**Kick-off: light spinning reel**

Our tackle shops need a small spinning reel for people who fish for trout and perch with a light rod. They cast many times an hour, hold the rod all day and lend the reel to left-handed friends. We plan 100,000 a year. It is a middle-priced product: cost matters, but a rough or sloppy feel in the shop loses the sale.

What it has to do:

- **Line:** hold at least 150 m of 0.20 mm line, lay it across the full width of the spool, and take in at least 0.55 m per handle turn with a full spool.
- **Drag:** give line before it breaks. It must be adjustable with a fish on, up to at least 25 N with a full spool.
- **Casting:** the bail opens with no more than 5 N of finger force, stays open through the cast, and shuts within one rotor turn when the angler winds.
- **Handle:** fits on either side without tools and stands 60 N at the grip without lasting bend. When a fish pulls, the handle must not kick back noticeably; the angler must also be able to release it to turn backward.
- **Mass:** aim for 180 g; 200 g is the limit.
- **Packing:** no more than 110 mm wide with the handle stowed but still on the reel.
- **Rod:** it clamps into common reel seats for 16 to 17 mm. These take a foot 55 to 62 mm long and 12 to 15 mm wide, hollowed for the rod and tapered at both ends.
- **Environment:** fresh water, rain and splashes. It need not survive being dropped in the lake.

Processes and suppliers are open.

**Design reasoning**

## What the line and the hand put in

I size the drag for 29 N, to leave margin over the 25 N asked. The line turns about a right angle at the roller, so the roller carries 29 × √2 = 41 N. On a full spool, 19 mm in radius, the drag torque is 29 × 19 = 550 N mm. The handle's 60 N acts on a 42 mm crank: 2.5 N m at the axle.

## A 40 mm spool

The line room runs from a 25 mm arbor to a 40 mm lip and is 10.1 mm wide at the arbor. Filled to 1 mm under the lip, it holds about 7,150 mm³. At 0.20 × 0.20 mm per strand, that is 179 m. A 36 mm lip on the same arbor would hold about 113 m and fail.

The spool is forged 6061 aluminium, turned and anodised, with rings cut from its back to lighten it.

## Getting the crank past the spool shaft

The spool shaft slides through the middle of the pinion and on toward the tail. Bevel gears on crossing axes would put the crank axle in its way. I set the axle 7 mm higher and drive the pinion with a face gear. The axle's widest land then clears the 3.5 mm shaft by 0.56 mm.

A full spool needs at least 550 / (2π × 19) = 4.6 rotor turns per crank turn. I take 31 teeth on 6, which gives 5.17 and 617 mm of line. Six straight teeth of module 0.8 would have a root radius of 1.8 mm, equal to the radius of the pinion's bore, so no wall would be left. A 45° helix brings the root to 2.8 mm and leaves 1 mm of brass.

The pinion runs in an acetal bush behind its teeth and a ball bearing in front. Two more ball bearings carry the axle.

## Spreading the line

A pin on the face gear itself could move the spool, but one cycle per crank turn gives only 2.6 wraps per 11 mm stroke. A reversing screw would lay line more evenly and add a shaft and a pawl. I use 17 teeth on the axle against a 40-tooth gear with a pin 5.5 mm off centre. That gives about six wraps per stroke. The pin runs in a straight slot in a zinc slider, so line lies a little thicker at the ends. A guide pin stops slider and shaft from turning under the drag.

With the spool fully forward, 29 N acts 23.5 mm beyond the pinion: 680 N mm on a 3.5 mm round section, or 162 MPa. The shaft is hardened 420 stainless.

## Drag at the front

Drag discs in the tail would need a shaft that turns as well as slides, with a swivel at the slider. I put them inside the spool, under a front knob. Three felts slip between washers keyed to the shaft, an eared washer and the spool floor. The acetal thrust face behind the spool adds a fourth friction surface.

The spring gives 140 N at 6.6 mm. With friction of 0.15, the torque is 140 × 0.15 × (3 × 7.3 + 4.3) = 550 N mm, the 29 N I want. The friction value is an assumption.

## A bail with two resting places

A compression spring pushes a pin 5.5 mm off the bail's pivot. Shut, it gives about 9.7 N, or 53 N mm; at the wire's crown, some 44 mm out, that is 1.2 N. The bail swings 110° and crosses its dead point at 76°, so the same spring holds it open.

Opening also slides a wire lever back into the path of a ramp on the body. Winding pushes the lever 5.6 mm forward. The bail crosses the dead point after about 4 mm, and the spring snaps it shut. One ramp meets the lever in every rotor turn.

The bail holder is zinc, to balance the roller opposite. A steel plate in the rotor's rim balances the wire, and its straight edge locks the rotor nut.

## Holding still without a kick

A ratchet with six teeth on the rotor could let the crank fall back 60 / 5.17 = 11.6°. A bought roller clutch grips almost at once. A switch under the body turns its cage to release it.

## One crank for both sides

A fixed crank would make the reel about 138 mm wide. Mine folds at a hinge. The stub screws into the axle, and winding tightens it, which presses a collar against the arm's ball and locks the hinge. Three turns back free it.

For winding with the left hand, the stub has a left-hand M4 thread; for the right hand, it has a right-hand M3 at its tip. A fluted cap closes whichever port is free.

## Making 100,000 a year

- **Glass-filled nylon mouldings:** body, side cover, rotor, bail arm and knob. They need draft and even walls. The stem is cored from the foot.
- **ABS mouldings:** rear guard, port cap and arm covers, which carry little load.
- **Forged 6061 aluminium:** spool and crank arm. The arm's hinge slot is milled and its pin holes are drilled.
- **Zinc die castings:** both large gears, slider and bail holder. The face gear is cast on the axle's knurl and the holder on the bail wire, so neither of these joints needs a fastener.
- **Turned parts:** axle, shaft, pinion and line roller. The pinion's neck is thinner than its tooth roots, so the hob can run out.
- **Stamped or bent stainless:** metal drag washers, spring guide, bail wire and trip lever.
- **Bought:** ball bearings, clutch, standard screws, shims, guide pin and hinge pin.

## Closing it up

Seen from the front, the body lies open on its right. Switch, left bearing, pinion bush, oscillation gear, slider and guide pin go in first; then pinion, clutch, front bearing and shaft. The axle with its face gear follows, then the right bearing, cover, guard and cap. The guard traps the guide pin.

The rotor comes with its bail fitted and goes on the pinion's flats. Nut, balance plate, spool, knob and crank finish the reel.

## Check against the brief

- **Line capacity:** met, 179 m by calculation against 150 m.
- **Line lay:** the 11 mm stroke exceeds the 10.1 mm at the arbor but is 1.3 mm short of the 12.3 mm at the lip; evenness to be tested, and the pin's throw lengthened if the edges stay bare.
- **Line per turn:** met, 617 mm.
- **Drag:** 29 N calculated; to be tested, because it rests on the felt's friction. The front knob can be turned with a fish on. At the arbor the same torque pulls 550 / 12.5 = 44 N, so the angler must set it below the line's strength and ease it as the spool empties.
- **Bail:** 1.2 N to start and an estimated 2 N at most, against 5 N. It shuts within a rotor turn by geometry. It opens fully only while its lever is clear of the ramp, so the angler first turns the roller toward the rod. Staying open in a hard cast, feel and wear are to be tested.
- **Either side, no tools:** met; stub and fluted cap screw out by hand.
- **60 N at the grip:** to be tested. I estimate 7.9 mm of give, 0.2 mm more than with a zinc arm. The M3 thread, used when the right hand winds, has a stress area of 5.0 mm² against 8.8 for the M4, so that side is weaker; its stress, and the hinge's, must be worked out before release.
- **Kick-back and release:** provided by clutch and switch; holding torque to be tested.
- **Mass:** aim missed, 200 g limit not shown. I estimate 198 g, 18 g over the aim and only 2 g inside the limit, so a finished reel must be weighed. The aim stays open: axle, stem, rotor or counterweight must get lighter, or the buyer be asked to allow more. The steel axle, stiff stem and rotor, and zinc counterweight all add to the mass. The crank arm is forged in aluminium because a zinc one, at about 1.5 cm³, would weigh 1.5 × (6.6 − 2.7) = 5.9 g more and bring the reel to 204 g, 4 g over the limit. The forging costs more than a zinc casting and gives further under the 60 N.
- **Stowed width:** met, about 92 mm against 110 mm.
- **Foot:** met, 58 × 15 mm, hollowed and tapered. The width stands at its upper limit, so its tolerance must run downward only, +0/−0.3 mm, and the mould be cut to give 14.85 mm; neither is in the model yet.
- **Rain and splashes:** to be tested. There are no seals, only overlaps and shielded bearings.
- **Feel when winding:** to be tested for slack and roughness.
- **Price:** not costed.

Two other weak spots remain. The zinc face-gear teeth are meant to see 2.5 N m only now and then; their bending and fatigue have still to be calculated. The line clip clears the rotor arm by about 0.5 mm, and I estimate 0.3 mm under the full 41 N. A tolerance sum must show that they never touch, or the clip must get lower.

design.py (build123d, millimetres) builds the pieces and their assembly, and ends with product, the parts list, where each made piece names the folder of its shop programs. Part 1 of 2:

FILE: design.py
"""Front-drag spinning reel, size 1000.

The reel's own frame has its origin on the spool axis, under the crank axle: x to the crank, y to the tail, z to the foot.
Sizes that end in _F are measured forward from the crank axle, those that end in _H outward along the bail's pivot.
"""
from functools import cache
from math import acos, asin, atan, atan2, cos, degrees, hypot, pi, radians, sin, sqrt, tan

from build123d import *


AXIS_HEIGHT = 23.3
ROTOR_POSE, CRANK_POSE, KNOB_POSE = 4.5, 4, 3
PILOT, CLEAR = 1.6, 2.2  # holes for the 2 mm screws

# Drive
AXLE_Z, AXLE_LEFT, AXLE_RIGHT, LEFT_D, RIGHT_D = 7, -13.6, 13, 6, 7
AXLE_ENDS = (AXLE_LEFT + 0.2, AXLE_RIGHT - 0.2)  # the crank's collar seats on a bearing's inner ring
BEARING_D, RIGHT_BEARING_D, BEARING_W, SHIM_T, SMALL_SHIM = 13, 14, 5, 0.3, 0.2
PINION_TEETH, PINION_MODULE, PINION_SHIFT, PINION_HELIX = 6, 0.8, 0.5, -45
PINION_D, PINION_BORE, PINION_FLATS, JOURNAL_D, NECK_D = 6, 3.6, 5.2, 5, 5.5
JOURNAL_F, TEETH_F, SLEEVE_F, NECK_F, FLATS_F, THREAD_F, PINION_F = 4.5, 8.8, 15.6, 18.6, 20.5, 35.5, 40.5
FACE_TEETH, FACE_TIP_X, FACE_ROOT_X, FACE_R = 31, 3.3, 4.8, 14.3
FACE_TIP = [(11.8, 2.5, 4.6), (13, 3, 6.5), (14.2, 4.7, 7.8)]  # radius, and the angles of both flanks
FACE_ROOT = [(11.8, 0.3, 7.4), (13, 0, 9.3), (14.2, 1.1, 11.5)]
RATIO = FACE_TEETH / PINION_TEETH
SPUR_MODULE, SMALL_TEETH, CAM_TEETH, SPUR_X = 0.5, 17, 40, (-8.3, -5.3)
CAM_Z, THROW, CAM_PIN_D, STUD_D, STUD_X = 3, 5.5, 3, 4, (-11.4, -7.1)
LAND_R, KNURL_R, KNURL_X, SHOULDER_X = 4.8, 3.8, (1.7, 6.7), 7.7  # the face gear is cast on the knurl, between two lands
CAM_Y = sqrt((SPUR_MODULE * (SMALL_TEETH + CAM_TEETH) / 2) ** 2 - (AXLE_Z - CAM_Z) ** 2)
SHAFT_D, SHAFT_FLATS, SHAFT_TAIL, SHAFT_THREAD_F, SHAFT_F = 3.5, 2.5, CAM_Y + 7, 65, 72.4
SLIDER_SCREW_Y, TAIL_FLATS_Y = CAM_Y + 4.6, CAM_Y - 3.5
GUIDE_X, GUIDE_Z, GUIDE_Y, GUIDE_D, GUIDE_L = -2.45, -7, -0.2, 3, 30
STUB_THREAD_L, STUB_TIP_L = 7.5, 5

# Body
HOUSING = [(-23, 3), (-20, -8.5), (-12, -11.6), (0, -12), (14, -12.7), (27, -11), (33, -2.5), (29.5, 9), (20.5, 19.5), (9, 24.2), (-2, 24.7), (-11, 22.3), (-19, 14.5)]
SKIN = ((-11.3, 5.5), (-10.3, 3), (-7.8, 1.2), (-4, 0.3), (0, 0), (3.8, 0.3), (7.2, 1.3), (9.5, 3.2), (10.5, 5.8))  # x, inset of the outline
ROOM = ((-9.5, 6), (-8.8, 4.2), (-6.8, 2.8), (-3, 2.05), (1.7, 1.8), (4.5, 2), (6.8, 2.8), (8.2, 4.4), (8.7, 6.3))
STEM = [  # z, front y, rear y, width, width of the front facet, its bulge
    (14, -18, 17, 16, 12, 0.5), (20, -17.2, 14, 13.2, 10, 0.4), (25.5, -16, 8.2, 10.6, 8.6, 0.3), (31, -14.8, 2.4, 9.7, 7.8, 0.3),
    (37, -14.4, -1.3, 10.5, 7.2, 0.3), (44, -14.9, -3, 11.9, 7, 0.3), (52, -16.2, -3.6, 13.7, 7.4, 0.6), (60, -18.2, -3.8, 15.2, 9, 1.2),
    (67, -21, -3.8, 15.9, 10.5, 1.7), (73, -25, -3.6, 15.8, 11, 2.4), (77, -29, -3, 15, 10.5, 3), (81, -33, -1.5, 13.7, 9.5, 3.2)]
STEM_CORE = [(33, -11.4, -6.2, 3), (52, -13, -6, 6.2), (67, -17, -5.8, 8), (83, -26, -5.6, 8.4)]  # z, front y, rear y, width
FOOT_L, FOOT_W, FOOT_Y, SADDLE_Z, SADDLE_R = 58, 15, -18, 79.5, 13.5  # tapered for a 16 to 17 mm reel seat
SEAM_X, SEAM_Z, SCREW_SEAT_X, PORT_D, PORT_L, PORT_CORE = 1.7, 31, 4.2, 10, 7, 8.9
CAP_THREAD = PORT_L - 0.4
COVER_SCREWS = [(-6, 27), (17.4, 17.4), (-10.5, -8)]
FRONT_F, FLANGE_F, FLANGE_R, BEARING_F, NOSE_F = 16, 18.5, 20.8, 26, 31
RIB_F, BUSH_F, BUSH_D, CLUTCH_D = (3.6, 7.9), 4.4, 6.5, 12
RAMP_ANGLE, RAMP_RISE, RAMP_SLOPE, RAMP_R = -58, 5.9, 9.5, 18.8  # under the spool, so that the bail opens freely with the roller toward the rod
RETAINER_T, RETAINER_CORNER, RETAINER_SCREW_R = 1, 2.8, 11.5
GUARD_Y, GUARD_SCREW, GUARD_SEAT_Y = 25.5, (-0.8, -2.5), 35.2
SWITCH_Z, SWITCH_SWING, DETENT_R, DETENT_SLOPE, CAGE_ARM, FORK_T = -15, 40, 4, 33, 10.5, 0.8
DETENT_LIFT = 1 - 1 / cos(radians(DETENT_SLOPE)) + DETENT_R * sin(radians(SWITCH_SWING / 2)) * tan(radians(DETENT_SLOPE))

# Rotor and bail
ROTOR_F, WEB_F, CUP_F = 17, 37, 41
ROTOR_CUP = [(23.3, ROTOR_F), (23.15, 23.5, 3), (21.3, 27.7), (17.8, 27.7), (17.3, CUP_F), (16, CUP_F), (15.9, WEB_F), (0, WEB_F), (0, NOSE_F),
             (4.1, NOSE_F), (4.4, 34.2), (15.1, 34.2)]
ROTOR_MOUTH = [(15.3, 23.5), (17.6, 23.5), (18.2, 26), (20.4, 26), (21.6, 23.7), (21.8, ROTOR_F)]
ROTOR_WEB = [(14.5, -16.5), (20.5, -11.8, 7), (24.5, -11.8), (24.5, 7)]
BOW_Z, BOW_R, BOW_W = -5, 30.2, 4.2
LOCK_AT, WEIGHT_R, WEIGHT_T, ROTOR_NUT_AF = (0, -7), 15.7, 1.5, 10
PIVOT_F, PIVOT_Z, ARM_R, ARM_L, ARM_END = 47.5, -2, 8.8, 30.5, 10.4
INNER_H, FLOOR_H, RIM_H, TIP_H, HUB_H, HEAD_H = 23.6, 25, 27.5, 29, 29.2, 31.8
ARM_SCREW, ARM_SCREW_H, ARM_PILOT_H, COVER_CROWN_H, COVER_R = (22.5, 2.8), 29.2, 22.2, 31.1, 20
BAIL_SWING, LUG, LUG_R, SHOULDERS = 110, (240, 268), (3.6, 7.4), (122, 287)  # the stop lug, and the backs of the shoulders that it strikes
TOGGLE_R, TOGGLE_ANGLE, TOGGLE_SEAT, TOGGLE_H, TOGGLE_SHOULDER, LINK_T = 5.5, 66, (25.2, -4.3), 26.75, 2.3, 0.7
TRIP_D, TRIP_V, TRIP_U, TRIP_H = 1.2, 6.3, 2.9, 24.85
TRIP_STEPS = [(5.8, 90, 1.5), (22.2, -90, 1.5), (6.2, 0, 0)]  # straight, bend, radius
BAIL_D, BAIL_START, BAIL_HEADING, BAIL_SOCKET_Z, BAIL_H = 1.9, (30.4, 7), 50, 13, 31.75
BAIL_STEPS = [(1, 40, 3), (5.3, 57, 22), (0, 61, 38.7), (0, 38, 30.7), (11.8, 5, 60), (3.6, 0, 0)]  # the first bend anchors it
BAIL_SKEW, HOOK_R, ANCHOR_STEPS = 6, 3, [(3.3, 60, 3), (1, 0, 0)]  # the wire comes down behind the collar's rim, turns in and hooks sideways
ROLLER_AT, ROLLER_TILT = (-35.1, -62.5, -8.3), 19
ROLLER_HEAD, ROLLER_SCREW_Z, COLLAR_TAP_Z = (-9, -4.8), -7.6, 1.2
ROLLER_GAP, CUP_R, CUP_Z, SPIGOT_R, SPIGOT_Z, ROLLER_BORE = 2.4, 4.55, 3.2, 1.98, -4, 5.5  # both rims of the roller run in cups, too closely for a line to enter
ROLLER = [(ROLLER_BORE / 2, -2.85), (CUP_R - 0.1, -2.85), (CUP_R - 0.1, -2.3), (3.4, 0, 3), (CUP_R - 0.1, 2.3), (CUP_R - 0.1, 2.85), (ROLLER_BORE / 2, 2.85)]
ROLLER_SEAT = [(CLEAR / 2, ROLLER_HEAD[1]), (6.1, ROLLER_HEAD[1]), (6.1, -3.4, 0.4), (5.5, -3.1), (5.1, -ROLLER_GAP)]
SEAT_CUP = [(CUP_R, -ROLLER_GAP), (CUP_R, -CUP_Z), (2, -CUP_Z), (2, SPIGOT_Z), (CLEAR / 2, SPIGOT_Z)]
BAIL_COLLAR = [(6.1, ROLLER_GAP, 0.3), (6.1, 6.7, 0.6), (5.1, 6.7), (2.5, 7.8, 12), (0, 7.8)]
PIVOT_SCREW = [(0, -8.6), (1.25, -8.6), (1.25, -3.35), (1.1, -3.35), (1.1, -2.9), (2, -2.9), (2, 0), (3.5, 0), (3.5, 1.3, 0.6), (0, 1.3)]
PIVOT_SLOT = (0.8, 0.7)  # wide, deep

# Spool and drag: z runs forward from the lip
LIP_F, CHAMBER_R, FLOOR_Z, THRUST_Z, CLICK_Z, SKIRT_Z = 70, 10, -14.4, -21.4, -22.7, -36
SPOOL_BORE, ARBOR_R, SKIRT_R, SKIRT_BORE_R, FLANGE_Z, GROOVE_Z, RECESS_Z = 6, 12.5, 20.5, 19.5, -17.2, (-10.1, -9.4), -5.1
SPOOL_LIP = [(16.6, 0), (20, -2.2, 2), (20, -4.9, 0.8), (ARBOR_R, -7.1)]
SPOOL_SKIRT = [(ARBOR_R, FLANGE_Z), (19.7, FLANGE_Z), (SKIRT_R, FLANGE_Z - 1), (SKIRT_R, SKIRT_Z + 0.3), (SKIRT_R - 0.3, SKIRT_Z)]
SPOOL_BACK = [(SKIRT_BORE_R, SKIRT_Z), (SKIRT_BORE_R, CLICK_Z), (7.5, CLICK_Z), (7.5, THRUST_Z), (SPOOL_BORE / 2, THRUST_Z)]
SPOOL_FRONT = [(SPOOL_BORE / 2, FLOOR_Z), (CHAMBER_R, FLOOR_Z), (CHAMBER_R, RECESS_Z), (14.4, RECESS_Z), (14.4, -0.8), (15.4, -0.8)]
RELIEF_W, RELIEFS, BOSS_ANGLE = 4, [(7.5, -16.2), (15.3, -18.5), (17.3, -18.5)], 22  # radius and floor of the rings that lighten it
EAR_D, EAR_R, EAR_Z, CLICK_SCREW_R, CLICK_TAP, LINE_CLIP_Z = 3, 9.8, FLOOR_Z + 0.3, 11.3, 4.2, -24.3
FELT_T, FELT_HOLE, DISC_T, DISC_D, DISC_HOLE = 0.8, 8, 0.6, 19.6, 5
THRUST_T, WHEEL_T, WHEEL_TEETH = 0.8, 1, 12
STACK_Z = FLOOR_Z + 3 * (FELT_T + DISC_T)
WHEEL_Z = THRUST_Z - THRUST_T - SMALL_SHIM - WHEEL_T
PLATE_T, PLATE_RIM, SPRING_SEAT_Z, NUT_Z, KNOB_FACE_Z, KNOB_RIM_Z = 1.2, 5, -1, 0, 2.2, -1.8
KNOB_SKIRT_Z, KNOB_SKIRT_R, KNOB_RING_R, KNOB_RING_T = -6.7, 8.5, 7.5, 1.2
DRAG_CLIP_D, DRAG_CLIP_SIDE, DRAG_CLIP_R = 0.5, 8.5, 1.6
GROOVE_R = DRAG_CLIP_SIDE + DRAG_CLIP_R + DRAG_CLIP_D / 2
DRAG_CLIP_STEPS = [*[(DRAG_CLIP_SIDE, 60, DRAG_CLIP_R)] * 4, (DRAG_CLIP_SIDE, 0, 0)]
CLICK_STEPS = [(0, 185, 1.35), (8.35, 45, 1), (0.38, -100, 0.75), (1.2, 0, 0)]
BAIL_SPRING = dict(wire=0.8, outer=4.8, active_coils=15, free_length=23.7)  # 2 N at the bail's crown
DRAG_SPRING = dict(wire=1.6, outer=8.6, active_coils=2, free_length=8.3, fitted_length=round(SPRING_SEAT_Z - STACK_Z - PLATE_T, 1))  # 140 N at 6.6 gives 29 N on a full spool
DETENT_SPRING = dict(wire=0.35, outer=2, active_coils=9, free_length=6.7, fitted_length=5.5)

# Crank: z runs out along the axle
BALL_Z, BALL_R, COLLAR_Z, TONGUE_T, STUB_D, STUB_HEAD_D, FOLD = 38, 5.5, 34, 2.6, 4.9, 6.5, 55
SEAT_R, RING_Z, RING_R, RING_WIRE, COLLAR_SLIDE = 4.4, 16.8, 2.5, 0.8, 2.7
HINGE_D, HINGE_L, HINGE_SEAT, HINGE_EYE, EYE_D = 3, 12, 2.98, 3.1, 4
CRANK_R, EYE_Z, NECK_ANGLE, GRIP_Z = 42, (51.8, 56.2), 30, (56.5, 92)
CRANK_COLLAR = [(4.3, AXLE_RIGHT), (4.3, 20.4), (7, 20.4), (7, 21.2), (3.9, 24.4, 4), (3.3, 28.5, 14), (4.1, 32.6), (4.5, 33), (4.5, COLLAR_Z - 0.2), (4.3, COLLAR_Z)]
COLLAR_BORE = [(3.4, COLLAR_Z), (2.5, 32.4), (2.5, RING_Z + RING_WIRE / 2 + COLLAR_SLIDE), (3.35, RING_Z + RING_WIRE / 2 + COLLAR_SLIDE), (3.35, AXLE_RIGHT)]
GRIP = [(2.5, GRIP_Z[0]), (4.8, GRIP_Z[0]), (5.2, 57.3), (7, 58.6, 3), (5.2, 72.5, 70), (7.3, 91, 3), (5, GRIP_Z[1]), (4, GRIP_Z[1]), (4, 89), (3.6, 78), (2.5, 78), (2.4, 67)]
GRIP_PIN = [(1.95, EYE_Z[0]), (1.95, EYE_Z[1]), (2.3, EYE_Z[1]), (2.3, 78.2), (3.2, 78.2), (3.2, 79.6, 0.4), (0, 79.6)]

FORWARD = Plane.XZ
AXLE = Plane((0, 0, AXLE_Z), x_dir=(0, 1, 0), z_dir=(1, 0, 0))
LEFT_ARM = Plane((0, -PIVOT_F, PIVOT_Z), x_dir=(0, 1, 0), z_dir=(-1, 0, 0))
RIGHT_ARM = Plane((0, -PIVOT_F, PIVOT_Z), x_dir=(0, 1, 0), z_dir=(1, 0, 0))
BAIL_SOCKET = Pos(BAIL_H, ROLLER_AT[1], BAIL_SOCKET_Z) * Rot(0, ROLLER_TILT, 0)
BAIL_PLANE = Plane(BAIL_SOCKET * Rot(0, 0, -BAIL_SKEW) * BAIL_SOCKET.inverse() * FORWARD.offset(-ROLLER_AT[1]).location)
ROLLER_PLANE = Plane(Pos(ROLLER_AT) * Rot(0, ROLLER_TILT, 0))
LOW = (Align.CENTER, Align.CENTER, Align.MIN)


def polar(r, angle):
    return Vector(r * cos(radians(angle)), r * sin(radians(angle)))


def up(z):
    return Pos(0, 0, z)


TOGGLE_PIN = polar(TOGGLE_R, TOGGLE_ANGLE)
TOGGLE_LINE = Vector(TOGGLE_SEAT) - TOGGLE_PIN
BAIL_SPRING["fitted_length"] = round(TOGGLE_LINE.length - TOGGLE_SHOULDER - 1.4, 1)


def outline(points):
    """A face through the points; a third number rounds that corner."""
    with BuildSketch() as sketch:
        Polygon(*[p[:2] for p in points], align=None)
        for x, y, radius in (p for p in points if len(p) == 3):
            fillet(sketch.vertices().sort_by_distance((x, y, 0))[0], radius)
    return sketch.sketch


def turned(profile):
    """An (r, z) profile, revolved."""
    with BuildPart() as part:
        with BuildSketch(Plane.XZ):
            add(outline(profile))
        revolve(axis=Axis.Z)
    return part.part


def post(plane, at, d, start, end, draft=0):
    """A round post or hole along the plane's normal; d holds at its start, and it narrows by the draft."""
    base = Plane(plane.from_local_coords((*tuple(at)[:2], start)), x_dir=plane.x_dir, z_dir=plane.z_dir * (end - start))
    length = abs(end - start)
    return Solid.make_cone(d / 2, d / 2 - length * tan(radians(draft)), length, base) if draft else Solid.make_cylinder(d / 2, length, base)


def flatted(d, across):
    """A circle with two flats, which face along x."""
    with BuildSketch() as sketch:
        Circle(d / 2)
        Rectangle(across, d + 1, mode=Mode.INTERSECT)
    return sketch.sketch


def sector(inner, outer, start, end):
    with BuildSketch() as sketch:
        with BuildLine():
            for r in (inner, outer):
                CenterArc((0, 0), r, start, end - start)
            for angle in (start, end):
                Line(polar(inner, angle), polar(outer, angle))
        make_face()
    return sketch.sketch


def involute(module, teeth, shift=0, helix=0, backlash=0.08):
    """The cross-section of a 20 degree gear, with a tooth on +x."""
    pitch_r = module * teeth / 2 / cos(radians(helix))
    pressure = atan(tan(radians(20)) / cos(radians(helix)))
    root, tip = pitch_r + module * (shift - 1.25), pitch_r + module * (shift + 1)

    def half(r):
        roll = acos(min(pitch_r * cos(pressure) / r, 1))
        return degrees((pi / 2 + 2 * shift * tan(radians(20))) / teeth - backlash / 2 / pitch_r + tan(pressure) - pressure - tan(roll) + roll)

    flank = (root, (root + tip) / 2, tip)
    with BuildSketch() as sketch:
        with BuildLine():
            for angle in (k * 360 / teeth for k in range(teeth)):
                for side in (-1, 1):
                    ThreePointArc(*[polar(r, angle + side * half(r)) for r in flank])
                CenterArc((0, 0), tip, angle - half(tip), 2 * half(tip))
                CenterArc((0, 0), root, angle + half(root), 360 / teeth - 2 * half(root))
        make_face()
    return sketch.sketch


def wire_path(start, heading, steps):
    at, way = Vector(start), polar(1, heading)
    with BuildLine() as path:
        for straight, angle, radius in steps:
            if straight:
                at = Line(at, at + way * straight) @ 1
            if angle:
                arc = JernArc(at, way, radius, angle)
                at, way = arc @ 1, arc % 1
    return path.wire(), at, way


def bent(d, start, heading, steps):
    with BuildPart() as part:
        with BuildSketch(Plane(Vector(start), z_dir=polar(1, heading))):
            Circle(d / 2)
        sweep(path=wire_path(start, heading, steps)[0])
    return part.part


def make_ring(bore, outside, thickness):
    with BuildPart() as ring:
        Cylinder(outside / 2, thickness, align=LOW)
        Hole(bore / 2)
    return ring.part


def make_spring(spring):
    return make_ring(spring["outer"] - 2 * spring["wire"], spring["outer"], spring["fitted_length"])


# ---------------------------------------------------------------- body

@cache
def pillow(rows, grow=0):
    """The gear housing's rounded form, lofted from side to side."""
    with BuildPart() as part:
        for x, inset in rows:
            with BuildSketch(Plane.YZ.offset(x * (1 + grow / 11))):
                with BuildLine():
                    Spline(*[(5 + (y - 5) * (1 - (inset - grow) / 28), 6 + (z - 6) * (1 - (inset - grow) / 18.5)) for y, z in HOUSING], periodic=True)
                make_face()
        loft()
    return part.part


@cache
def shell_form():
    """Housing and stem in one, before the cover is parted from it."""
    with BuildPart() as part:
        for z, front, rear, width, facet, bulge in STEM:
            depth = rear - front - bulge
            side = [(facet / 2, front + bulge), (width / 2, front + bulge + 0.27 * depth), (0.4 * width, rear - 0.2 * depth)]
            with BuildSketch(Plane.XY.offset(z)):
                with BuildLine():
                    ThreePointArc((-facet / 2, front + bulge), (0, front), side[0])
                    Spline(*side, (0, rear), *[(-x, y) for x, y in side[::-1]])
                make_face()
        loft()
        add(pillow(SKIN))
        with Locations((0, -FRONT_F - 0.3, 0)):
            Box(40, 20, 2 * SEAM_Z, align=(Align.CENTER, Align.MAX, Align.CENTER), mode=Mode.SUBTRACT)
    return part.part


def flange_back(side, gap=0):
    """One half of the flange's drafted back face."""
    return Plane((0, gap - FRONT_F, 0), z_dir=(side * 0.012, 1, 0))


def make_foot():
    with BuildPart() as foot:
        for along, keel, edge in ((-0.52, 78.2, 80.6), (0, 75.3, 79.2), (0.52, 78.2, 80.6)):
            with BuildSketch(Plane.XZ.offset(-FOOT_Y - along * FOOT_L)):
                with BuildLine():
                    ThreePointArc((-8, edge), (0, keel), (8, edge))
                    Polyline((8, edge), (8, 84), (-8, 84), (-8, edge))
                make_face()
        loft()
        with BuildSketch(Plane.XY.offset(74)), Locations((0, FOOT_Y)):
            RectangleRounded(FOOT_W, FOOT_L, 3.5)
        extrude(amount=7.7, mode=Mode.INTERSECT)
    return foot.part


def make_saddle():
    """The foot's hollow for the rod."""
    with BuildPart() as saddle:
        for z, front, rear, width in STEM_CORE:
            with BuildSketch(Plane.XY.offset(z)), Locations((0, (front + rear) / 2)):
                RectangleRounded(width, rear - front, 0.45 * width)
        loft(ruled=True)
        add(post(FORWARD, (0, SADDLE_Z + SADDLE_R), 2 * SADDLE_R, -60, 70))
    return saddle.part


def make_ramp():
    """Lifts the trip lever slowly and lets it go."""
    with BuildPart() as ramp:
        with BuildSketch(Plane.XZ.rotated((0, 0, RAMP_ANGLE - 90))), Locations(((RAMP_R + FLANGE_R - 0.1) / 2, RAMP_RISE / 2)):
            Trapezoid(FLANGE_R - 0.1 - RAMP_R, RAMP_RISE, 89)
        revolve(axis=Axis.Z, revolution_arc=155)
        for angle, slope in ((RAMP_ANGLE, -RAMP_SLOPE), (RAMP_ANGLE - 76, 35)):
            split(bisect_by=Plane(up(RAMP_RISE / 2) * Rot(0, 0, angle) * Rot(slope, 0, 0)), keep=Keep.BOTTOM)
    return FORWARD.offset(FLANGE_F) * ramp.part

def make_nose():
    """Front flange, trip ramp and the housing of clutch and bearing."""
    with BuildPart() as nose:
        add(post(FORWARD, (0, 0), 2 * FLANGE_R, FRONT_F - 1, FLANGE_F))
        for side in (-1, 1):
            split(bisect_by=flange_back(side), keep=Keep.BOTTOM)
        add(post(FORWARD, (0, 0), 17, FLANGE_F, NOSE_F, 1))
        with BuildSketch(FORWARD.offset(FLANGE_F)), PolarLocations(RETAINER_SCREW_R - 2.5, 3, 90):
            SlotCenterToCenter(5, 4.6)
        extrude(amount=NOSE_F - FLANGE_F, taper=1)
        add(make_ramp())
        for side in (-1, 1):  # the switch's stops
            add(post(FORWARD, Vector(side * 4.2, 4).rotate(Axis.Z, -side * SWITCH_SWING / 2) + (0, SWITCH_Z), 2, FLANGE_F, FLANGE_F + 1.2))
    return nose.part

def make_nose_bore():
    with BuildPart() as bore:
        add(FORWARD * turned([(0, RIB_F[0] - 0.1), (BUSH_D / 2 - 0.3, RIB_F[0] - 0.1), (BUSH_D / 2 - 0.2, RIB_F[1] - 0.9), (BUSH_D / 2 + 0.9, 9),  # leads the bush in
                              (4.9, 9), (4.9, FLANGE_F), (CLUTCH_D / 2, FLANGE_F), (CLUTCH_D / 2, BEARING_F), (BEARING_D / 2, BEARING_F), (BEARING_D / 2, NOSE_F), (0, NOSE_F)]))
        for at, width, height in (((0, 0), 14.4, 2.1), ((0, -7), 5, 5)):  # keyways, and room for the cage's arm
            with BuildSketch(FORWARD.offset(FLANGE_F)), Locations(at):
                Rectangle(width, height)
            extrude(amount=NOSE_F - FLANGE_F, taper=-0.6)
    return bore.part


def make_pinion_rib():
    """Reaches past the seam and closes round the pinion's bush, clear of the face gear."""
    top = FACE_ROOT_X - 0.4
    with BuildPart() as rib:
        with BuildSketch(Plane.YZ.offset(top)), Locations((-sum(RIB_F) / 2, 0)):
            RectangleRounded(RIB_F[1] - RIB_F[0], 9.4, 0.6)
        extrude(amount=-11 - top, taper=-0.6)
        add(AXLE * turned([(11.3, 5), (11.4, FACE_TIP_X - 0.4, 0.6), (15, FACE_TIP_X - 0.4), (15, 5)]), mode=Mode.SUBTRACT)
    return rib.part


def switch_bore():
    return post(FORWARD, (0, SWITCH_Z), 4.2, FRONT_F, FLANGE_F)


def detent_flank(side):
    """One side of the ridge that the switch's ball goes over."""
    with BuildPart() as flank:
        with BuildSketch(Plane.YZ), Locations((1 - FRONT_F, SWITCH_Z - DETENT_R - 1.4)):
            Rectangle(4, 6)
        extrude(amount=side * 13, taper=-1)
        split(bisect_by=Plane((0, -FRONT_F, 0), z_dir=polar(1, 90 - side * DETENT_SLOPE)))
    return flank.part


def port(side, d):
    """The opening for the crank or the cap, M10 x 0.75."""
    shoulder = AXLE_RIGHT if side > 0 else AXLE_LEFT
    return post(AXLE, (0, 0), d, shoulder, shoulder + side * PORT_L)


@cache
def body_moulding():
    with BuildPart() as room:
        add(pillow(ROOM))
        split(bisect_by=flange_back(1))
        for floor, rear, top in ((-2, 3, 23), (-0.5, -2, 28.8)):  # cores out the stem's root
            with BuildSketch(Plane.YZ.offset(floor)):
                add(outline([(-12.3, 18), (6, 18), (rear, top, 1.5), (-11.8, top, 1.5)]))
            extrude(amount=4, taper=-1)
        with BuildPart(mode=Mode.SUBTRACT):
            for at in COVER_SCREWS:
                add(post(Plane.YZ, at, 5, -11, SEAM_X, 0.6))
            add(post(AXLE, (0, 0), 15.6, -11, AXLE_LEFT + BEARING_W))
            for top, y, z, length, height in ((0.6, 1.5, -10, 5.8, 11), (0.4, 29, GUIDE_Z, 8, 5.8), (SEAM_X, 31, GUARD_SCREW[1], 8, 4.2)):
                with BuildSketch(Plane.YZ.offset(top)), Locations((y, z)):  # ribs for both ends of the guide pin, and the guard's screw
                    RectangleRounded(length, height, 0.6)
                extrude(amount=-11 - top, taper=-0.6)
    with BuildPart() as body:
        add(shell_form())
        with Locations((SEAM_X, 0, SEAM_Z)):
            Box(20, 80, 60, align=(Align.MIN, Align.CENTER, Align.MAX), mode=Mode.SUBTRACT)
        add(make_foot())
        add(make_saddle(), mode=Mode.SUBTRACT)
        add(post(AXLE, (0, 0), 18.6, -9, AXLE_LEFT - PORT_L, 11))
        with BuildSketch(Plane.YZ.offset(-10)):
            SlotCenterPoint((CAM_Y / 2 + 1, (AXLE_Z + CAM_Z) / 2), (CAM_Y, CAM_Z), 14)
        extrude(amount=-3.6, taper=30)
        add(room.part, mode=Mode.SUBTRACT)
        add(post(Plane.YZ, (CAM_Y, CAM_Z), 7.4, STUD_X[0], -8, -2), mode=Mode.SUBTRACT)
        add(post(Plane.YZ, (CAM_Y, CAM_Z), STUD_D, *STUD_X))
        add(make_pinion_rib())
        add(make_nose())
        add(make_nose_bore(), mode=Mode.SUBTRACT)
        add([port(-1, PORT_CORE), post(AXLE, (0, 0), BEARING_D, AXLE_LEFT, 0)], mode=Mode.SUBTRACT)
        add(post(AXLE, (0, 0), BEARING_D + 0.4, FACE_ROOT_X, AXLE_LEFT + BEARING_W, 0.6), mode=Mode.SUBTRACT)
        add([post(Plane.YZ, at, 3.6, SEAM_X, SEAM_X + 1) for at in COVER_SCREWS])
        holes = [post(Plane.YZ, at, PILOT, SEAM_X + 1, floor) for at, floor in zip(COVER_SCREWS, (-4.3, -5.5, -5.5))]
        holes += [post(FORWARD, polar(RETAINER_SCREW_R, 90 + 120 * k), PILOT, NOSE_F, NOSE_F - 7.6) for k in range(3)]
        holes += [post(Plane.YZ, (CAM_Y, CAM_Z), PILOT, STUD_X[1], -12.4), switch_bore()]
        add(holes + [detent_flank(side) for side in (-1, 1)], mode=Mode.SUBTRACT)
    return body.part


def make_body():
    with BuildPart() as body:
        add(body_moulding())
        add([port(-1, PORT_D), post(FORWARD, (GUIDE_X, GUIDE_Z), GUIDE_D, -GUIDE_Y, -36), post(FORWARD, GUARD_SCREW, PILOT, -26, -36)], mode=Mode.SUBTRACT)
        add(post(FORWARD, (0, 0), BUSH_D, 2, 9), mode=Mode.SUBTRACT)  # the pinion bush's seat is reamed
    return body.part


@cache
def cover_moulding():
    with BuildPart() as room:
        add(pillow(ROOM))
        add([post(Plane.YZ, at, 6, SEAM_X, 12, -0.6) for at in COVER_SCREWS], mode=Mode.SUBTRACT)
        add(post(AXLE, (0, 0), RIGHT_BEARING_D + 3, AXLE_RIGHT - BEARING_W, 12), mode=Mode.SUBTRACT)
    with BuildPart() as cover:
        add(shell_form())
        with Locations((SEAM_X, 0, SEAM_Z - 0.2)):
            Box(20, 80, 60, align=(Align.MIN, Align.CENTER, Align.MAX), mode=Mode.INTERSECT)
        split(bisect_by=flange_back(-1, 0.05))
        add(post(AXLE, (0, 0), 18.6, 8.3, AXLE_RIGHT + PORT_L, 11))
        add(room.part, mode=Mode.SUBTRACT)
        add([port(1, PORT_CORE), post(AXLE, (0, 0), RIGHT_BEARING_D, AXLE_RIGHT, 0)], mode=Mode.SUBTRACT)
        for at in COVER_SCREWS:
            add([post(Plane.YZ, at, 3.7, SEAM_X, SEAM_X + 1.1), post(Plane.YZ, at, CLEAR, SEAM_X, SCREW_SEAT_X), post(Plane.YZ, at, 4, SCREW_SEAT_X, 12, -0.8)], mode=Mode.SUBTRACT)
    return cover.part


def make_side_cover():
    with BuildPart() as cover:
        add(cover_moulding())
        add(port(1, PORT_D), mode=Mode.SUBTRACT)
    return cover.part


def make_rear_guard():
    with BuildPart() as guard:
        add(pillow(SKIN, 1.4))
        split(bisect_by=Plane.XZ.offset(-GUARD_Y), keep=Keep.BOTTOM)
        add(post(FORWARD, GUARD_SCREW, 6.4, -32, -GUARD_SEAT_Y, 15))
        add(pillow(SKIN, 0.04), mode=Mode.SUBTRACT)
        add(post(FORWARD, GUARD_SCREW, CLEAR, -30, -GUARD_SEAT_Y), mode=Mode.SUBTRACT)
    return guard.part


CAP_NECK = [(3.4, -CAP_THREAD), (PORT_D / 2 - 0.4, -CAP_THREAD), (PORT_D / 2, 0.4 - CAP_THREAD), (PORT_D / 2, -1.2), (4.5, -1.2), (4.5, 0)]
CAP_DOME = [(6.6, 0), (6.5, 1), (5.6, 1.3), (4.9, 5.8, 0.8), (0, 5.8), (0, 4), (3.1, 4), (3.3, 0)]


def fluted_cap(neck):
    with BuildPart() as cap:
        add(turned(neck + CAP_DOME))
        with PolarLocations(5.8, 14), Locations((0, 0, 1.6)):
            Cylinder(0.7, 5, rotation=(0, -9, 0), align=LOW, mode=Mode.SUBTRACT)
    return cap.part


def make_port_cap():
    """Screws into the free port by its flutes, M10 x 0.75; the threads are cut, not moulded"""
    return fluted_cap(CAP_NECK)


def make_bearing_retainer():
    with BuildPart() as plate:
        with BuildSketch() as sketch:
            RegularPolygon(RETAINER_SCREW_R + 2 * RETAINER_CORNER, 3, rotation=90)
            fillet(sketch.vertices(), RETAINER_CORNER)
        extrude(amount=RETAINER_T)
        Hole(5.7)
        with PolarLocations(RETAINER_SCREW_R, 3, 90):
            Hole(CLEAR / 2)
    return plate.part


# ---------------------------------------------------------------- drive

FACE_GEAR = [(KNURL_R, KNURL_X[0]), (LAND_R + 0.05, KNURL_X[0]), (LAND_R + 0.15, FACE_ROOT_X, 0.3), (FACE_R, FACE_ROOT_X), (FACE_R, 6), (10, 7.2), (LAND_R, 7.2), (LAND_R, KNURL_X[1]), (KNURL_R, KNURL_X[1])]
AXLE_LEFT_END = [(LEFT_D / 2 - 0.2, AXLE_ENDS[0]), (LEFT_D / 2, AXLE_ENDS[0] + 0.2), (LEFT_D / 2, SPUR_X[0]), (3.4, SPUR_X[0])]
AXLE_MIDDLE = [(3.4, KNURL_X[0] - 1), (LAND_R, KNURL_X[0] - 1), (LAND_R, KNURL_X[0]), (KNURL_R, KNURL_X[0]), (KNURL_R, KNURL_X[1]), (LAND_R, KNURL_X[1])]
AXLE_RIGHT_END = [(LAND_R, SHOULDER_X), (RIGHT_D / 2, SHOULDER_X), (RIGHT_D / 2, AXLE_ENDS[1] - 0.2), (RIGHT_D / 2 - 0.2, AXLE_ENDS[1])]
AXLE_HOLES = [(4, AXLE_ENDS[1], -STUB_THREAD_L - 0.9), (3.3, AXLE_ENDS[1], -13.8), (4.1, AXLE_ENDS[0], STUB_THREAD_L + 0.8), (3, AXLE_ENDS[0], 12.5)]  # diameter, mouth, depth


@cache
def make_face_gear():
    """Cast on its axle."""
    with BuildPart() as tooth:
        for x, rows in ((FACE_TIP_X, FACE_TIP), (FACE_ROOT_X, FACE_ROOT)):
            with BuildSketch(Plane.XY.offset(x)):
                with BuildLine():
                    flanks = [ThreePointArc(*[polar(row[0], row[k]) for row in rows]) for k in (1, 2)]
                    for end in (0, 1):
                        Line(flanks[0] @ end, flanks[1] @ end)
                make_face()
        loft(ruled=True)
    with BuildPart() as gear:
        add(turned(FACE_GEAR))
        with PolarLocations(0, FACE_TEETH):
            add(tooth.part)
    return gear.part


def make_axle():
    """Takes the crank from either side: M4 left-hand at one end, M3 at the other."""
    with BuildPart() as axle:
        add(turned([(0, AXLE_ENDS[0]), *AXLE_LEFT_END, *AXLE_MIDDLE, *AXLE_RIGHT_END, (0, AXLE_ENDS[1])]))
        with BuildSketch(Plane.XY.offset(SPUR_X[0])):
            add(involute(SPUR_MODULE, SMALL_TEETH))
        extrude(amount=SPUR_X[1] - SPUR_X[0])
        for d, start, depth in AXLE_HOLES:
            add(post(Plane.XY, (0, 0), d, start, start + depth), mode=Mode.SUBTRACT)
    return axle.part


@cache
def make_pinion():
    """The hob runs out in its neck; its nose has an M6 x 0.5 thread."""
    pitch_r = PINION_MODULE * PINION_TEETH / 2 / cos(radians(PINION_HELIX))
    section = involute(PINION_MODULE, PINION_TEETH, PINION_SHIFT, PINION_HELIX, 0).face().moved(Pos(0, 0, TEETH_F))
    with BuildPart() as pinion:
        add(Solid.extrude_linear_with_rotation(section, (0, 0, TEETH_F), (0, 0, SLEEVE_F - TEETH_F), degrees((SLEEVE_F - TEETH_F) * tan(radians(PINION_HELIX)) / pitch_r)))
        add([post(Plane.XY, (0, 0), JOURNAL_D, JOURNAL_F, TEETH_F), post(Plane.XY, (0, 0), NECK_D, SLEEVE_F, NECK_F), post(Plane.XY, (0, 0), PINION_D, NECK_F, FLATS_F)])
        with BuildSketch(Plane.XY.offset(FLATS_F)):
            add(flatted(PINION_D, PINION_FLATS))
        extrude(amount=PINION_F - FLATS_F)
        add(post(Plane.XY, (0, 0), PINION_BORE, JOURNAL_F, PINION_F), mode=Mode.SUBTRACT)
        add(turned([(PINION_D / 2 - 0.3, PINION_F), (PINION_D, PINION_F), (PINION_D / 2, PINION_F - 0.3)]), mode=Mode.SUBTRACT)
    return pinion.part


def make_pinion_bush():
    return make_ring(JOURNAL_D + 0.1, BUSH_D + 0.06, TEETH_F - BUSH_F - 0.1)


def oscillation_casting():
    """Its pin drives the slider."""
    line = degrees(atan2(CAM_Z - AXLE_Z, CAM_Y))
    with BuildPart() as gear:
        with BuildSketch(Plane.XY.offset(SPUR_X[0] + 0.3)):
            add(involute(SPUR_MODULE, CAM_TEETH), rotation=line + 180 + (180 - (ROTOR_POSE / RATIO - line) * SMALL_TEETH) / CAM_TEETH)
        extrude(amount=SPUR_X[1] - SPUR_X[0] - 0.3)
        add([post(Plane.XY, (0, 0), 7, SPUR_X[0] + 0.3, STUD_X[0] + 0.05, 3), post(Plane.XY, (0, THROW), CAM_PIN_D, SPUR_X[1], -2.3)])
        add([post(Plane.XY, (0, 0), 5.6, SPUR_X[1], STUD_X[1] - 0.1, 3), post(Plane.XY, (0, 0), STUD_D - 0.2, STUD_X[1], STUD_X[0], 2)], mode=Mode.SUBTRACT)
        add(turned([(4.4, SPUR_X[0]), (8.2, SPUR_X[0]), (8, SPUR_X[1] - 1.3), (4.6, SPUR_X[1] - 1.3)]), mode=Mode.SUBTRACT)
    return gear.part


def make_oscillation_gear():
    with BuildPart() as gear:
        add(oscillation_casting())
        add(post(Plane.XY, (0, 0), STUD_D + 0.1, *STUD_X), mode=Mode.SUBTRACT)
    return gear.part


def slider_casting():
    """Built about its slot, with z along the crank axle."""
    with BuildPart() as slider:
        with BuildSketch():
            top, bottom = CAM_Z + THROW + 2.8, GUIDE_Z - 2.45
            add(outline([(-2.8, bottom, 1), (2.8, bottom, 1), (2.8, -3, 1), (7, -3, 1.5), (7, 3, 1.5), (2.8, 3, 1), (2.8, top, 2.5), (-2.8, top, 2.5)]))
        extrude(amount=-4.9, taper=-1.5)
        with BuildSketch(Plane.XY.offset(-4.9)), Locations((0, CAM_Z)):
            SlotCenterToCenter(2 * THROW + 0.3, CAM_PIN_D + 0.1, rotation=90)
        extrude(amount=4.9, taper=-1, mode=Mode.SUBTRACT)
        with Locations((0, 0, -SHAFT_FLATS / 2)):
            Box(20, SHAFT_D + 0.1, 2, align=LOW, mode=Mode.SUBTRACT)
    return slider.part


def make_slider():
    with BuildPart() as slider:
        add(slider_casting())
        add([post(Plane.XY, (SLIDER_SCREW_Y - CAM_Y, 0), 2, 0, -5), post(Plane.YZ, (GUIDE_Z, GUIDE_X), GUIDE_D + 0.15, -4, 4)], mode=Mode.SUBTRACT)
    return slider.part


SHAFT_NOSE = [(1.15, SHAFT_F), (1.5, SHAFT_F - 0.35), (1.5, SHAFT_THREAD_F), (SHAFT_D / 2, SHAFT_THREAD_F - 0.3)]  # M3


def make_main_shaft():
    with BuildPart() as shaft:
        add(turned([(0, SHAFT_F), *SHAFT_NOSE, (SHAFT_D / 2, -SHAFT_TAIL), (0, -SHAFT_TAIL)]))
        for start, end in ((-SHAFT_TAIL, -TAIL_FLATS_Y), (LIP_F + WHEEL_Z, SHAFT_F)):
            with Locations(*[(side * (SHAFT_FLATS / 2 + 1), 0, start) for side in (-1, 1)]):
                Box(2, 4, end - start, align=LOW, mode=Mode.SUBTRACT)
        add(post(Plane.YZ, (0, -SLIDER_SCREW_Y), 2.1, -2, 2), mode=Mode.SUBTRACT)
    return shaft.part


def make_clutch_ring():
    with BuildPart() as ring:
        with BuildSketch(Plane.XY.offset(FLANGE_F)):
            Circle(CLUTCH_D / 2 - 0.02)
            Rectangle(14.2, 2)
            Circle(5.1, mode=Mode.SUBTRACT)
        extrude(amount=BEARING_F - FLANGE_F - 0.1)
        with Locations((0, -5, FLANGE_F)):
            Box(4.4, 5, FORK_T + 0.3, align=LOW, mode=Mode.SUBTRACT)
    return ring.part


def make_clutch_cage():
    with BuildPart() as cage:
        add(post(Plane.XY, (0, 0), 10.1, FLANGE_F + 0.05, BEARING_F - 0.2))
        with BuildSketch(Plane.XY.offset(FLANGE_F + 0.05)), Locations((0, -CAGE_ARM)):
            Circle(1.1)
            Rectangle(1.3, 6, align=(Align.CENTER, Align.MIN))
        extrude(amount=FORK_T + 0.1)
        add(post(Plane.XY, (0, 0), 8.06, FLANGE_F, BEARING_F), mode=Mode.SUBTRACT)
    return cage.part


def make_clutch_sleeve():
    with BuildPart() as sleeve:
        add(post(Plane.XY, (0, 0), 8, SLEEVE_F, BEARING_F))
        add(post(Plane.XY, (0, 0), PINION_D + 0.04, SLEEVE_F, FLATS_F + 0.5), mode=Mode.SUBTRACT)
        with BuildSketch(Plane.XY.offset(FLATS_F)):
            add(flatted(PINION_D + 0.04, PINION_FLATS + 0.06))
        extrude(amount=BEARING_F - FLATS_F, mode=Mode.SUBTRACT)
    return sleeve.part


def make_switch_lever():
    """Turns the clutch's cage through the fork, and carries the detent."""
    with BuildPart() as lever:
        with BuildSketch(Plane.XY.offset(FRONT_F - 0.1)):
            add(outline([(-3.1, 2.6, 2.3), (3.1, 2.6, 2.3), (1.3, -8.5, 1.2), (-1.3, -8.5, 1.2)]))
        extrude(amount=-8, taper=1)
        add(post(Plane.XY, (0, 0), 4, FRONT_F - 0.1, FLANGE_F + 0.1))
        with BuildSketch(Plane.XY.offset(FLANGE_F + 0.1)):
            add(flatted(4, 3.2))
        extrude(amount=FORK_T - 0.05)
        add([post(Plane.XY, (0, 0), PILOT, 21, FRONT_F - 5.4), post(Plane.XY, (0, -DETENT_R), 2.15, FRONT_F, FRONT_F - 2 + DETENT_LIFT - DETENT_SPRING["fitted_length"])], mode=Mode.SUBTRACT)
    return lever.part


SWITCH_FORK = [(-3.2, -3.4, 3), (3.2, -3.4, 3), (3.2, 5.6, 0.8), (1.15, 5.6, 0.5), (1.15, 3.3, 0.9), (-1.15, 3.3, 0.9), (-1.15, 5.6, 0.5), (-3.2, 5.6, 0.8)]


def make_switch_fork():
    with BuildPart() as fork:
        with BuildSketch():
            add(outline(SWITCH_FORK))
            add(flatted(4.05, 3.25), mode=Mode.SUBTRACT)
        extrude(amount=FORK_T)
    return fork.part


# ---------------------------------------------------------------- rotor and bail

def arm_outline(inset=0):
    with BuildSketch() as sketch:
        with BuildLine():
            nose = CenterArc((0, 0), ARM_R - inset, 95, 170)
            Polyline(nose @ 1, (ARM_L - inset, inset - ARM_END), (ARM_L - inset, ARM_END - inset), nose @ 0)
        make_face()
    return sketch.sketch


def make_arm():
    with BuildPart() as arm:
        with BuildSketch(Plane.XY.offset(TIP_H)):
            add(arm_outline())
        extrude(amount=-12)
        with BuildSketch(Plane.XY.offset(RIM_H)):
            Rectangle(40, 40, align=(Align.MIN, Align.CENTER))
            Circle(ARM_R, mode=Mode.SUBTRACT)
        extrude(amount=2, mode=Mode.SUBTRACT)
        split(bisect_by=Plane((-ARM_R, 0, INNER_H), z_dir=(0.2, 0, 1)))  # its edges deepen toward its root
    return arm.part


def make_trip_slot():
    with BuildPart() as slot:
        with BuildSketch(Plane.XY.offset(FLOOR_H)), Locations((ARM_L - 5.8, TRIP_V)):
            Rectangle(8.6, TRIP_D + 0.3)
        extrude(amount=-7, taper=0.6)
    return slot.part

def make_toggle_pocket():
    """Room for the bail's spring, trip lever and stop lug."""
    trough = TOGGLE_H - BAIL_SPRING["outer"] / 2 - 0.1
    with BuildPart() as pocket:
        with BuildSketch(Plane.XY.offset(FLOOR_H)):
            add(arm_outline(1.25))
        extrude(amount=5, taper=-0.6)
        with BuildSketch(Plane.XY.offset(FLOOR_H)):
            add(outline([(-3.6, TRIP_V + 0.8), (-3.6, TRIP_V - 0.8), (3, TRIP_V - 0.8), (3.8, -6.4, 1), (25, -7), (25, TRIP_V + 0.8)]))
        extrude(amount=trough - FLOOR_H)
        with BuildSketch(Plane.XY.offset(TIP_H + 1)):
            add(sector(1, 10, *SHOULDERS))
            with Locations((-0.8, 0)):  # backs the open stop up, beside the trip lever
                Rectangle(4, TRIP_V - 0.8, align=(Align.MAX, Align.MIN))
        extrude(amount=-6, mode=Mode.SUBTRACT)
        add([post(Plane.XY, (0, 0), 5.6, FLOOR_H, TIP_H + 1, 1), post(Plane.XY, ARM_SCREW, 4.4, trough, RIM_H)], mode=Mode.SUBTRACT)
        add(post(Plane.XY, (0, 0), 7.8, trough, TOGGLE_H - 0.55), mode=Mode.SUBTRACT)  # keeps the spring guide on its pin
        for side in (-1, 1):  # the spring bears on two posts, and its guide slides between them
            add(post(Plane.XY, Vector(TOGGLE_SEAT) + polar(2.65, side * 90 - 12), 2.2, trough, TOGGLE_H + 1, 0.6), mode=Mode.SUBTRACT)
        with Locations((ARM_L - 1, TOGGLE_SEAT[1] - 0.7, TOGGLE_H - 1)):
            Box(2, 4.4, 2, align=LOW)
        for u, v, width, top in ((16, TRIP_V - 1.25, 1.1, RIM_H), (16, TRIP_V + 2.2, 3, RIM_H), (6, TRIP_V + 2.2, 3, TOGGLE_H - 0.55)):  # guides of the trip lever
            with Locations((u, v, trough)):
                Box(10, width, top - trough, align=LOW, mode=Mode.SUBTRACT)
        with BuildSketch(Plane.XY.offset(TIP_H)):
            add(sector(LUG_R[0] - 0.2, LUG_R[1] + 0.2, LUG[0] - BAIL_SWING, LUG[1]))
        extrude(amount=-1.8)
        add(make_trip_slot())
    return pocket.part


ARM_POCKET, ARM_POCKET_H = [(9.5, -7.7, 1), (29, -8.6, 1), (29, 8.6, 1), (9.5, 7.7, 1)], 24  # cores out the other arm


def make_bow_pockets():
    with BuildPart() as pockets:
        with BuildSketch(FORWARD.offset(ROTOR_F)):
            with Locations((0, BOW_Z)):
                Circle(BOW_R - 1.4)
            Circle(23.2, mode=Mode.SUBTRACT)
            with Locations((0, 13.5)):
                Rectangle(70, 6.5, mode=Mode.INTERSECT)
        extrude(amount=5, taper=1)
    return pockets.part


@cache
def rotor_moulding():
    with BuildPart() as bow:
        with BuildSketch(Plane.XZ):
            add(outline([(BOW_R - BOW_W, ROTOR_F), (BOW_R, ROTOR_F), (BOW_R - 0.3, 26.5, 2.4), (BOW_R - BOW_W + 0.2, 26.5, 1.1)]))
        revolve(axis=Axis.Z, revolution_arc=180)
        split(bisect_by=Plane.XZ.offset(BOW_Z - 7.5), keep=Keep.BOTTOM)
    with BuildPart() as rotor:
        add(FORWARD * Pos(0, BOW_Z) * bow.part)
        with BuildSketch(FORWARD.offset(ROTOR_F)):  # blends the arms into the cup
            add(outline(ROTOR_WEB + [(-x, *rest) for x, *rest in ROTOR_WEB[::-1]]))
        extrude(amount=10, taper=1)
        add([plane * make_arm() for plane in (LEFT_ARM, RIGHT_ARM)])
        add(FORWARD * turned([(0, ROTOR_F), (22.5, ROTOR_F), (22.3, 23.7), (20.8, 27.3), (22.2, 27.3), (INNER_H + 0.1, PIVOT_F + ARM_R + 1), (0, PIVOT_F + ARM_R + 1)]), mode=Mode.SUBTRACT)
        add(FORWARD * turned(ROTOR_CUP + ROTOR_MOUTH))
        add(post(FORWARD, LOCK_AT, 4, 35, 32.6, 2))
        add(make_bow_pockets(), mode=Mode.SUBTRACT)
        with BuildSketch(FORWARD.offset(NOSE_F)):
            add(flatted(PINION_D + 0.06, PINION_FLATS + 0.06))
        extrude(amount=WEB_F - NOSE_F, mode=Mode.SUBTRACT)
        add(LEFT_ARM * make_toggle_pocket(), mode=Mode.SUBTRACT)
        with BuildSketch(RIGHT_ARM.offset(ARM_POCKET_H)):
            add(outline(ARM_POCKET))
            with Locations(ARM_SCREW):
                Circle(2.2, mode=Mode.SUBTRACT)
        extrude(amount=5, taper=-0.6, mode=Mode.SUBTRACT)
        add(RIGHT_ARM * turned([(2.9, FLOOR_H), (5.7, FLOOR_H), (5.8, TIP_H), (2.8, TIP_H)]), mode=Mode.SUBTRACT)
        add([post(FORWARD, LOCK_AT, PILOT, WEB_F, 32), *[post(plane, ARM_SCREW, PILOT, RIM_H, ARM_PILOT_H) for plane in (LEFT_ARM, RIGHT_ARM)]], mode=Mode.SUBTRACT)
    return rotor.part


def make_rotor():
    with BuildPart() as rotor:
        add(rotor_moulding())
        add([post(plane, (0, 0), 2.5, TIP_H, INNER_H - 1) for plane in (LEFT_ARM, RIGHT_ARM)], mode=Mode.SUBTRACT)  # M2.5
    return rotor.part


def make_balance_weight():
    """Counterweight of the bail's wire; it lies in the rotor's rim, and its straight edge locks the nut."""
    with BuildPart() as weight:
        with BuildSketch() as sketch:
            Circle(WEIGHT_R)
            split(bisect_by=Plane.XZ.offset(ROTOR_NUT_AF / 2 + 0.15))
            fillet(sketch.vertices(), 0.8)
            with Locations(Vector(LOCK_AT) + (0, 2)):
                SlotCenterToCenter(4, CLEAR, rotation=90, mode=Mode.SUBTRACT)
        extrude(amount=WEIGHT_T)
    return weight.part


def make_arm_cover():
    with BuildPart() as hollow:
        with BuildSketch(Plane.XY.offset(RIM_H)):
            add(arm_outline(1.25))
        extrude(amount=4)
        add(post(Plane.YZ, (0, COVER_CROWN_H - COVER_R), 2 * COVER_R - 2.4, 0, ARM_L), mode=Mode.INTERSECT)
        add(post(Plane.XY, ARM_SCREW, 5.8, RIM_H, COVER_CROWN_H), mode=Mode.SUBTRACT)
    with BuildPart() as cover:
        with BuildSketch(Plane.XY.offset(RIM_H)):
            add(arm_outline())
            Circle(ARM_R + 0.25, mode=Mode.SUBTRACT)
            split(bisect_by=Plane.YZ.offset(5.5))
        extrude(amount=4, taper=1)
        add(post(Plane.YZ, (0, COVER_CROWN_H - COVER_R), 2 * COVER_R, 0, ARM_L + 1), mode=Mode.INTERSECT)
        add(hollow.part, mode=Mode.SUBTRACT)
        with BuildSketch(Plane.XY.offset(TRIP_H + TRIP_D / 2 + 0.15)), Locations((15.5, TRIP_V)):  # holds the trip lever down
            Rectangle(11, 1.1)
        extrude(amount=3.7, taper=-0.6)
        add([post(Plane.XY, ARM_SCREW, CLEAR, RIM_H, COVER_CROWN_H), post(Plane.XY, ARM_SCREW, 4, ARM_SCREW_H, COVER_CROWN_H)], mode=Mode.SUBTRACT)
    return cover.part


def pivot_hole():
    return [post(Plane.XY, (0, 0), 4.2, TIP_H, HEAD_H), post(Plane.XY, (0, 0), 7.3, HEAD_H, 42, -1)]


HEAD_PLANE = Plane(LEFT_ARM.location.inverse() * ROLLER_PLANE.location)


def make_seat_room():
    """What the bail arm leaves free for the roller's seat."""
    with BuildPart() as room:
        with BuildSketch(HEAD_PLANE.offset(ROLLER_HEAD[1])):
            Rectangle(14, 13.4)
        extrude(amount=16, dir=(0, 0, -1))
    return room.part


def arm_pockets():
    """The trip lever's groove, and a pocket that cores the arm out."""
    reach = degrees(atan2(TRIP_U, TRIP_V))
    with BuildPart() as groove:
        with BuildSketch(Plane.XY.offset(HUB_H)):
            offset(sector(TRIP_V, TRIP_V + 0.6, 90 + reach, 90 + BAIL_SWING - reach), TRIP_D / 2 + 0.1)
        extrude(amount=3.1)
    return [groove.part, post(Plane.XY, (-4.3, 10.4), 4.6, HEAD_H, 35.2, 2)]


@cache
def bail_arm_moulding():
    lever = [(0, -8.3), (5.9, -5.9), (8.3, 0), (6, 6), (0.5, 11.7), (-6, 15.4), (-11, 16), (-13.4, 13.8), (-11.3, 11), (-8.2, 7), (-8.1, 0), (-5.9, -5.9)]
    with BuildPart() as arm:
        for h, size in ((HEAD_H, 1), (34.2, 0.88), (36.6, 0.66), (38.4, 0.3)):
            with BuildSketch(Plane.XY.offset(h)):
                with BuildLine():
                    Spline(*[(-7.8 + (u + 7.8) * size, 12.4 + (v - 12.4) * size) for u, v in lever], periodic=True)
                make_face()
        loft()
        add(make_seat_room(), mode=Mode.SUBTRACT)
        add(turned([(0, HUB_H), (ARM_R - 0.1, HUB_H), (ARM_R, HEAD_H + 0.5, 0.5), (0, HEAD_H + 0.5)]))
        add(HEAD_PLANE * turned([(0, ROLLER_HEAD[0]), (6.6, ROLLER_HEAD[0], 2.8), (6.2, ROLLER_HEAD[1]), (0, ROLLER_HEAD[1])]))
        add(pivot_hole() + arm_pockets(), mode=Mode.SUBTRACT)
        add(post(Plane.XY, TOGGLE_PIN, 2.5, HUB_H, TOGGLE_H - 0.5, 2.3))  # spring pin and stop lug
        with BuildSketch(Plane.XY.offset(HUB_H)):
            add(sector(*LUG_R, *LUG))
        extrude(amount=-1.7)
    return arm.part


def make_bail_arm():
    with BuildPart() as arm:
        add(bail_arm_moulding())
        add([post(HEAD_PLANE, (0, 0), CLEAR, -4, -10), post(HEAD_PLANE, (0, 0), 4.3, ROLLER_SCREW_Z, -11)], mode=Mode.SUBTRACT)
    return arm.part


@cache
def make_bail_holder():
    """Cast in zinc on the wire's hooked end; it is the counterweight of the roller and its arm."""
    top = BAIL_SOCKET_Z - PIVOT_Z
    horn = [(-15, 18.5), (-17.1, 14), (-17.3, 5), (-15, -1.6), (-10.5, -0.7), (-5.8, -3.9), (0, -6.9), (4.7, -4.8), (6.6, 0), (4, 4.9), (-2.6, 6), (-9.8, 6.2), (-12.8, 13)]
    with BuildPart() as holder:
        for h, size in ((26, 0.93), (28.7, 0.98), (BAIL_H, 1), (33.5, 0.98), (35.1, 0.925)):
            with BuildSketch(Plane.XY.offset(h)):
                with BuildLine():
                    Spline(*[(-14.5 + (u + 14.5) * size, 3 + (v - 3) * size) for u, v in horn], periodic=True)
                make_face()
        loft()
        with BuildSketch(Plane.YZ.offset(-20)):
            with BuildLine():
                ThreePointArc((-8, 32.8), (4, 34.6), (top, 34.1))
                ThreePointArc((top, 29.3), (5, 27.2), (-8, 27.2))
                Line((top, 34.1), (top, 29.3))
                Line((-8, 27.2), (-8, 32.8))
            make_face()
        extrude(amount=40, mode=Mode.INTERSECT)
        with BuildSketch(Plane.XY.offset(HUB_H)):  # clears the rotor's arm, shut and open
            Circle(ARM_R + 0.5)
            for angle in (0, -BAIL_SWING):
                Rectangle(30, 2 * ARM_R + 2.4, rotation=angle, align=(Align.MIN, Align.CENTER))
        extrude(amount=-4, mode=Mode.SUBTRACT)
        add([*pivot_hole(), wire_in(RIGHT_ARM.location)], mode=Mode.SUBTRACT)
    return holder.part
